**Background**

Laboratories lose weighable precipitate when it stays on the walls and floor of a beaker. Technicians collect it with a rubber policeman: a soft wiping tip pushed onto the glass stirring rod they already own. We want to sell such a tip loose, by the dozen, as a cheap consumable. One maker will supply 100,000 a year.

**Goals**

- One tip fits every plain glass stirring rod from 5 to 6 mm across. The rods have rounded, fire-polished ends and are usually 150 mm long.
- It goes on wet, by hand, with no more than 30 N on a 6 mm rod.
- It stays on a wet 5 mm rod against a 5 N pull.
- It comes off by hand, without a tool, for cleaning.
- It lies flat on a vessel's floor with the rod leaning at some angle between 30 and 50 degrees from upright, and reaches the corner between floor and wall.
- It wipes a strip at least 12 mm wide per stroke, in both directions.
- The wiping part bends 30 degrees either way and springs back. That bend takes between 0.2 and 1 N across it: enough to move packed solid, but gentle in the hand.

**Constraints**

- It passes through a 12 mm round opening while on the rod.
- It is at most 70 mm long, to suit the dozen bag.
- It must not scratch glass, and the rod's end must not touch the vessel.
- Sample must not collect in crevices or enter the space around the rod. The outside rinses clean with a wash bottle.
- It works from 5 to 60 °C in water, dilute acids and dilute alkalis, and withstands a brief wipe with 70% ethanol. Oils, hydrocarbon solvents, flames and autoclaves are outside its use.
- No standard governs the fit; the rod is a trade size.

## Design

## What the rod and the beaker ask for

The rod sets the hardest problem. Its diameter varies by 1 mm, and one tip must hold the thinnest rod yet still go onto the thickest by hand. The worst case for grip is a wet 5 mm rod, and for effort a wet 6 mm rod. Wiping loads are small, 1 N at most across the tip, but they must bend the wiping part and not loosen the grip.

## Decisions

**1. One solid-ended rubber body, held by its own stretch.** A clamp or collar would cover the 1 mm range, but it adds parts, crevices and something hard near the glass. Gluing the tip to a rod fails because customers own the rods and take the tip off to clean it. A plain length of tube grips well but has an open end and no blade. So the tip is one piece: a round socket, a short shoulder and a flat blade.

**2. Natural rubber, black, about 50 Shore A.** It recovers well from a large stretch, is soft against glass, and suits water, dilute acids and dilute alkalis. A thermoplastic elastomer would mould faster, but takes more permanent set when left stretched on a rod, and grip depends on that stretch. Silicone resists heat that this job doesn't have, and costs more. The compound carries carbon black for strength, and antiozonant and wax because stretched natural rubber cracks in ozone.

**3. A bore of 4.8 mm at the mouth and 4.6 mm at the floor.** A 5 mm rod stretches it by 4 to 9%, so even the mouth seals. A 6 mm rod stretches it by 25 to 30%, far below what the rubber can bear.

The taper is only 0.2 degrees a side, to release the core pin. At 0.5 degrees the diameter would change by 2 × 27.7 × tan 0.5° = 0.48 mm. Kept at 4.6 mm at the floor, the mouth would then be 5.08 mm and miss a 5 mm rod. Kept at 4.8 mm at the mouth, the floor end would stretch by 39% on a 6 mm rod.

**4. An 8 mm socket with 27 mm of straight grip.** I take a modulus of 2.2 MPa and a wet friction coefficient of 0.25; both need testing.

- *5 mm rod:* mean stretch is 6.4%. With radii of 2.35 and 4 mm, the wall presses with 2.2 × 0.064 / ((2.35² + 4²)/(4² − 2.35²) + 0.5) = 0.055 MPa. Friction is 0.055 × π × 5 × 27 × 0.25 = 5.8 N.
- *6 mm rod:* that formula overstates the pressure at such a stretch, so I use an estimate of 0.185 MPa. Friction is 0.185 × π × 6 × 27 × 0.25 = 23.5 N. Trapped air adds an estimated 5.5 N, which makes 29 N.

The limits leave little room. A 1 mm wall would hold a 5 mm rod with only 4.3 N, and a 20 mm grip with 4.3 N too. A 35 mm grip would take about 36 N to push onto a 6 mm rod. The wall is therefore 1.6 mm at the mouth and 1.7 mm at the floor.

**5. A rounded mouth and a domed, closed floor.** A 0.7 mm radius opens the mouth to 6.2 mm, so a 6 mm rod starts inside it and centres itself. It leaves a flat ring 0.9 mm wide, where the thumb pushes the tip off. Pulling on the blade instead would narrow the socket and tighten it.

The bore ends in a dome 30 mm deep, which receives the rod's rounded end. Behind it lie 5.5 mm of solid rubber before the shoulder begins. A vent groove would release the trapped air but would also let sample in, so there is none.

**6. A blade 10.5 mm wide with its end slanted 40 degrees from square.** A square end would lie flat only with the rod upright, and would wipe only 10.5 mm. The slant brings the end flat at a 40 degree lean, in the middle of the range asked for. It also lengthens the end face to 10.5 / cos 40° = 13.7 mm, while the blade still passes the 12 mm opening. The toe is a 50 degree wedge that points away from the hand, into the far corner of the vessel.

The end is a flat face with two unrounded wiping edges, each straight for (10.5 − 2 × 0.5) / cos 40° = 12.4 mm between the blade's rounded corners, so the blade works dragged either way, even when it bends and tips onto one edge. It needs no bevel, since it pushes and does not cut.

**7. A blade that thins from 4.6 mm at the root to 3.2 mm at the toe.** A force 17 mm from the root acts on a mean thickness of about 4.1 mm. For 30 degrees (0.52 rad) it is 2 × 2.2 × (10.5 × 4.1³ / 12) × 0.52 / 17² = 0.5 N for the blade alone; the shoulder bends too, which brings it to about 0.4 N. The blade's stiffness follows the cube of its thickness: a 2 mm blade would give only about 0.06 N, below the lower limit. The blade is solid and its long edges have a 0.5 mm radius; 1.3 mm would leave each wiping edge straight for only 10.3 mm, short of the 12 mm strip. It runs 22.5 mm from root to toe, which with the socket's 35.5 mm and the shoulder's 4 mm makes 62 mm, inside the 70 mm limit.

**8. A shoulder without a step.** Over 4 mm the section flows from the 8 mm circle to the blade's 10.5 × 4.6 mm, running smoothly into both. A step would hold precipitate and concentrate the bending at the blade's root.

**9. Compression moulding, parted in the blade's mid-plane.** Extrusion can't make the closed bore and the change of section in one step. Injection moulding cures faster but needs a dearer tool. With, say, 50 cavities and a 12 minute cycle, 100,000 tips take 2,000 cycles, or 400 hours, so the slower press is enough.

Every section is widest at the parting plane, so nothing is undercut. The parting line crosses the end face midway between the wiping edges, which keeps flash off both. Along the sides I allow a trimmed seam 0.3 mm wide and 0.1 mm high.

## Making the tip

1. Mix and sheet the compound, and cut blanks 5 to 15% heavier than the 2.5 g tip.
2. Load the blanks round polished core pins. Each pin is seated in both mould halves, to keep the bore central.
3. Cure at 150 to 160 °C for 5 to 10 minutes.
4. Open the plates, lift out the pins and blow the tips off with air at the mouth.
5. Trim the flash, flush on the end face; wash and dry.
6. Inspect for voids and off-centre bores, gauge sample bores and pack by the dozen.

No parts are bought in; the rod is the user's.

## Fitting it to the rod

1. Wet the rod and the bore.
2. With a cloth round the rod, hold it close to the tip and twist it in until it meets the floor.
3. Pinch or twist the socket to let trapped air out.

## Check against the brief

The model below still lacks the smaller bore with its larger mouth radius and the shorter grip called for here. No production mould may be ordered until it has both and tips from a trial cavity have proved them.

| Target | Verdict |
|---|---|
| Fits 5 to 6 mm rods | Met in size: 4 to 30% stretch; effort and hold are judged in the next two rows |
| At most 30 N to push on | Missed at the tight limit: 29 N nominal as the rod reaches the floor, about 33 N with the bore 0.1 mm small; to be tested |
| Holds 5 N on a wet 5 mm rod | Missed at the loose limit, and until the air is let out: 5.8 N nominal without trapped air, about 4.3 N with it; 3.7 N with the bore 0.1 mm large, even without it |
| Off by hand | To be tested: about 33 N damp on a 6 mm rod |
| Flat at 30 to 50 degrees | Met: 40 degrees |
| Reaches the corner | To be tested in beakers with rounded corners |
| 12 mm strip, both ways | Met: 13.7 mm with the whole end face on the floor, and 12.4 mm of straight edge when the blade bends and tips onto one edge |
| 30 degree bend at 0.2 to 1 N, with return | To be tested: about 0.4 N calculated |
| 12 mm opening | Met: 11.2 mm at the blade's corners |
| At most 70 mm long | Met: 62 mm |
| No scratching; rod's end clear of the vessel | Met: soft throughout, with 23 mm of rubber from the bore floor to the nearest point of the wiping end, and about 1.4 mm of stretched wall beside the end of a 6 mm rod |
| No crevices, dry bore, rinses clean | To be tested: the outside has only the 0.1 mm seam ridge, but the rounded mouth leaves an open groove about 0.7 mm deep round the rod, which must rinse clean; the seal also needs testing |
| 5 to 60 °C and the listed liquids | Suited by material; to be tested |
| Cheap | Not costed; one material, one moulding |

The two misses on push and hold are opposite ends of one trade-off. A larger bore eases the 6 mm rod and loosens the 5 mm one. Two tip sizes would cure both, but the brief wants one. So the bore must be smaller and the grip shorter: a mean bore of 4.2 mm would stretch 1.8 / 0.8 = 2.25 times as much on a 6 mm rod as on a 5 mm one, against 1.3 / 0.3 = 4.3 times now. It would stretch by 1.8 / 4.2 = 43% on the 6 mm rod, past the 39% that decision 3 avoids, and its 4.3 mm mouth needs a larger radius, as 0.7 mm would open it to only 5.7 mm. Both sizes, the set from the extra stretch, and the trapped air, which a tighter bore holds at a higher pressure, have to be worked out and tested.

Trapped air takes about 1.5 N off the hold on a 5 mm rod until it is let out. A tip that dries onto a 6 mm rod may need up to 95 N, and must first be freed by working water in. Forced dry, the glass can snap and cut the hand, so the new socket must bring this pull down too, and the rod is held in a cloth for fitting and removal.

design.py (build123d, millimetres) builds the pieces and their assembly, and ends with product, the parts list, where each made piece names the folder of its shop programs. Its other words: bodies: what moves as one, the first standing still; order: each copy with the way it comes from, and how far; show: about six seconds of the product at work; stands: false if it is held, hung or bolted down; limbs: a latch, tab or flap that bends as part of its piece; yearly: how many are made in a year; spec: the ratings, loads, sizes and flows of such a product.

FILE: design.py
from build123d import *


LENGTH = 62  # mouth to toe
SOCKET_D = 8
SOCKET_L = 35.5

# The bore mates with a plain glass stirring rod of 5 to 6 mm and grips it by stretching, 1.3 times at most.
BORE_D = 4.8  # at the mouth, where it still seals on the thinnest rod
BORE_END_D = 4.6  # 0.2 degrees of draft, as a steeper bore would not grip the thinnest rod
BORE_DEPTH = 30  # to the crown of the domed floor that stops the rod
LEAD_IN_R = 0.7  # opens the mouth wider than the thickest rod

SHOULDER_L = 4
SHOULDER_STEPS = 6
BLADE_W = 10.5
BLADE_ROOT_T = 4.6
BLADE_TOE_T = 3.2
BLADE_EDGE_R = 0.5  # a larger one would shorten the straight wiping edges
END_ANGLE = 40  # of the wiping end, from square

SEAM_W = 0.3
SEAM_H = 0.1

BLADE_BEND = 30  # each way while wiping
ROD_TRAVEL = BORE_DEPTH - 1  # until the rod's round end meets the floor
FLOOR_GIVE = 0.5  # under the last push

BLADE_X = SOCKET_L + SHOULDER_L
DOME_X = BORE_DEPTH - BORE_END_D / 2
AXIS_Z = SOCKET_D / 2  # it lies on its socket
END_FACE = Plane((LENGTH, BLADE_W / 2 + SEAM_H, 0), z_dir=Vector(1, 0, 0).rotate(Axis.Z, -END_ANGLE))


def blend(at_socket, at_blade, t):
    """A size at the fraction t of the shoulder, tangent to socket and blade."""
    return at_socket + (at_blade - at_socket) * t * t * (3 - 2 * t)


def shoulder_sections():
    """From the socket's circle to the blade's root, each with four sides and four corners."""
    side = 2  # half the angle of the circle that runs into a flat of the blade
    arcs = [Edge.make_circle(SOCKET_D / 2, start_angle=quarter + start, end_angle=quarter + end)
            for quarter in range(0, 360, 90) for start, end in ((-side, side), (side, 90 - side))]
    sections = [Plane.YZ.offset(SOCKET_L) * Face(Wire(arcs))]
    for step in range(1, SHOULDER_STEPS + 1):
        t = step / SHOULDER_STEPS
        with BuildSketch(Plane.YZ.offset(SOCKET_L + t * SHOULDER_L)) as section:
            RectangleRounded(blend(SOCKET_D, BLADE_W, t), blend(SOCKET_D, BLADE_ROOT_T, t),
                             blend(SOCKET_D / 2, BLADE_EDGE_R, t))
        sections.append(section.sketch.face())
    return sections


def make_moulding():
    """The cavity's shape along +x: mouth at the origin, blade and parting in the XY plane."""
    sections = shoulder_sections()
    with BuildPart() as moulding:
        # socket
        with BuildSketch(Plane.YZ):
            Circle(SOCKET_D / 2)
        extrude(amount=SOCKET_L)

        # shoulder
        loft(sections)

        # blade, thinning toward the toe; solid inside
        for x, thickness in ((BLADE_X, BLADE_ROOT_T), (LENGTH, BLADE_TOE_T)):
            with BuildSketch(Plane.YZ.offset(x)):
                RectangleRounded(BLADE_W, thickness, BLADE_EDGE_R)
        loft()

        # slanted wiping end; moulded, not cut, with the parting midway between its wiping edges
        split(bisect_by=END_FACE, keep=Keep.BOTTOM)

        # blind bore with its lead-in
        with BuildSketch():
            with BuildLine():
                Polyline((BORE_DEPTH, 0), (0, 0), (0, BORE_D / 2), (DOME_X, BORE_END_D / 2))
                RadiusArc((DOME_X, BORE_END_D / 2), (BORE_DEPTH, 0), BORE_END_D / 2)
            make_face()
        revolve(axis=Axis.X, mode=Mode.SUBTRACT)
        fillet(moulding.faces().sort_by(Axis.X)[0].inner_wires()[0].edges(), LEAD_IN_R)
    return moulding.part


def make_tip():
    """The moulding with the seam that its trimmed flash leaves."""
    moulding = make_moulding()
    with BuildPart() as tip:
        add(moulding)

        # parting seam, rooted in the wall
        root_y, socket_y, blade_y = SOCKET_D / 2 - SEAM_H, SOCKET_D / 2 + SEAM_H, BLADE_W / 2 + SEAM_H
        with BuildSketch():
            with BuildLine():
                Polyline((0, root_y), (0, socket_y), (SOCKET_L, socket_y))
                Bezier((SOCKET_L, socket_y), (SOCKET_L + SHOULDER_L / 3, socket_y),
                       (BLADE_X - SHOULDER_L / 3, blade_y), (BLADE_X, blade_y))
                Polyline((BLADE_X, blade_y), (LENGTH, blade_y), (LENGTH, root_y), (0, root_y))
            make_face()
            mirror(about=Plane.XZ)
        extrude(amount=SEAM_W / 2, both=True)
        split(bisect_by=END_FACE, keep=Keep.BOTTOM)
    return tip.part


if __name__ == "__main__":
    assembly = Compound(children=[
        Location((0, 0, AXIS_Z)) * make_tip(),  # Tip-1
    ])

# Hand forces are estimates for 50 Shore A rubber on a 6 mm rod, with a friction of 0.25 sliding wet and 0.35
# at a damp breakaway; a 5 mm rod takes a quarter as much. The rod is the user's
ON_ROD = {"mate": "glass stirring rod 6 mm", "grip": "Tip-1", "at": [SOCKET_L / 2, 0, AXIS_Z],
          "hold": "glass stirring rod", "source": "worked"}
ON_BLADE = {"joint": "blade", "grip": "Tip-1", "at": [LENGTH - BLADE_W / 2, 0, AXIS_Z], "hold": "Tip-1",
            "by": ["blade"], "source": "worked"}

product = {
    "name": "Rubber policeman tip",
    "yearly": 100000,
    "pieces": {"Tip": {"folder": "tip", "material": "rubber NR", "finish": "black rubber"}},
    "bodies": {"tip": ["Tip-1"]},
    "limbs": [{"name": "blade", "of": "Tip-1",
               "box": [[BLADE_X, -BLADE_W, -SOCKET_D], [LENGTH + 1, BLADE_W, SOCKET_D]],
               "at": [BLADE_X, 0, AXIS_Z], "axis": [0, -1, 0], "range": [-BLADE_BEND, BLADE_BEND]}],
    "stands": False,  # held by its rod in use; loose, it lies on its socket
    "order": [{"put": ["Tip-1"]}],
    "show": [{"move": {"blade": BLADE_BEND}, "seconds": 1.5},
             {"move": {"blade": -BLADE_BEND}, "seconds": 3},
             {"move": {"blade": 0}, "seconds": 1.5}],
    "spec": {
        "size": [LENGTH, BLADE_W + 2 * SEAM_H, SOCKET_D], "grams": 2.5,
        "wetted": ["Tip-1"], "meets": ["water", "ethanol"], "range_c": [0, 70],  # ethanol only briefly
        "acts": [
            {"act": "lift", "mate": "bench", "grip": "Tip-1", "at": [SOCKET_L / 2, 0, AXIS_Z], "from": 0, "to": 50,
             "by": ["weight"], "curve": [[0, 0.025], [50, 0.025]], "source": "worked"},
            # Friction grows with depth. Trapped air adds 3 N at half way and 5.5 N from 20 mm on, where it
            # leaks past the rod; the floor is the last, steep rise.
            {"act": "push onto wet rod", **ON_ROD, "from": 0, "to": ROD_TRAVEL + FLOOR_GIVE,
             "by": ["stretched bore on wet glass", "back pressure", "bore floor"],
             "curve": [[0, 0], [2, 2], [10, 9], [15, 15], [20, 22], [ROD_TRAVEL, 30], [ROD_TRAVEL + FLOOR_GIVE, 35]]},
            {"act": "twist to seat", **ON_ROD, "from": 0, "to": 90,  # degrees and N mm
             "by": ["stretched bore on wet glass"], "curve": [[0, 0], [10, 80], [20, 70], [90, 70]]},
            {"act": "tug to check", **ON_ROD, "from": 0, "to": 0.2,  # the wall gives and doesn't slip
             "by": ["stretched bore on wet glass"], "curve": [[0, 0], [0.2, 5]]},
            {"act": "wipe", **ON_BLADE, "from": 0, "to": BLADE_BEND, "curve": [[0, 0], [BLADE_BEND, 0.4]]},
            {"act": "wipe back", **ON_BLADE, "from": 0, "to": -BLADE_BEND, "curve": [[0, 0], [-BLADE_BEND, 0.4]]},
            {"act": "thumb off rod", **ON_ROD, "at": [0, 0, AXIS_Z + (SOCKET_D + BORE_D + 2 * LEAD_IN_R) / 4],
             "from": ROD_TRAVEL, "to": 0, "by": ["stretched bore on damp glass", "suction"],
             "curve": [[ROD_TRAVEL, 0], [ROD_TRAVEL - 1, 33], [ROD_TRAVEL - 3, 24], [15, 14], [2, 3], [0, 0]]},
        ]},
}
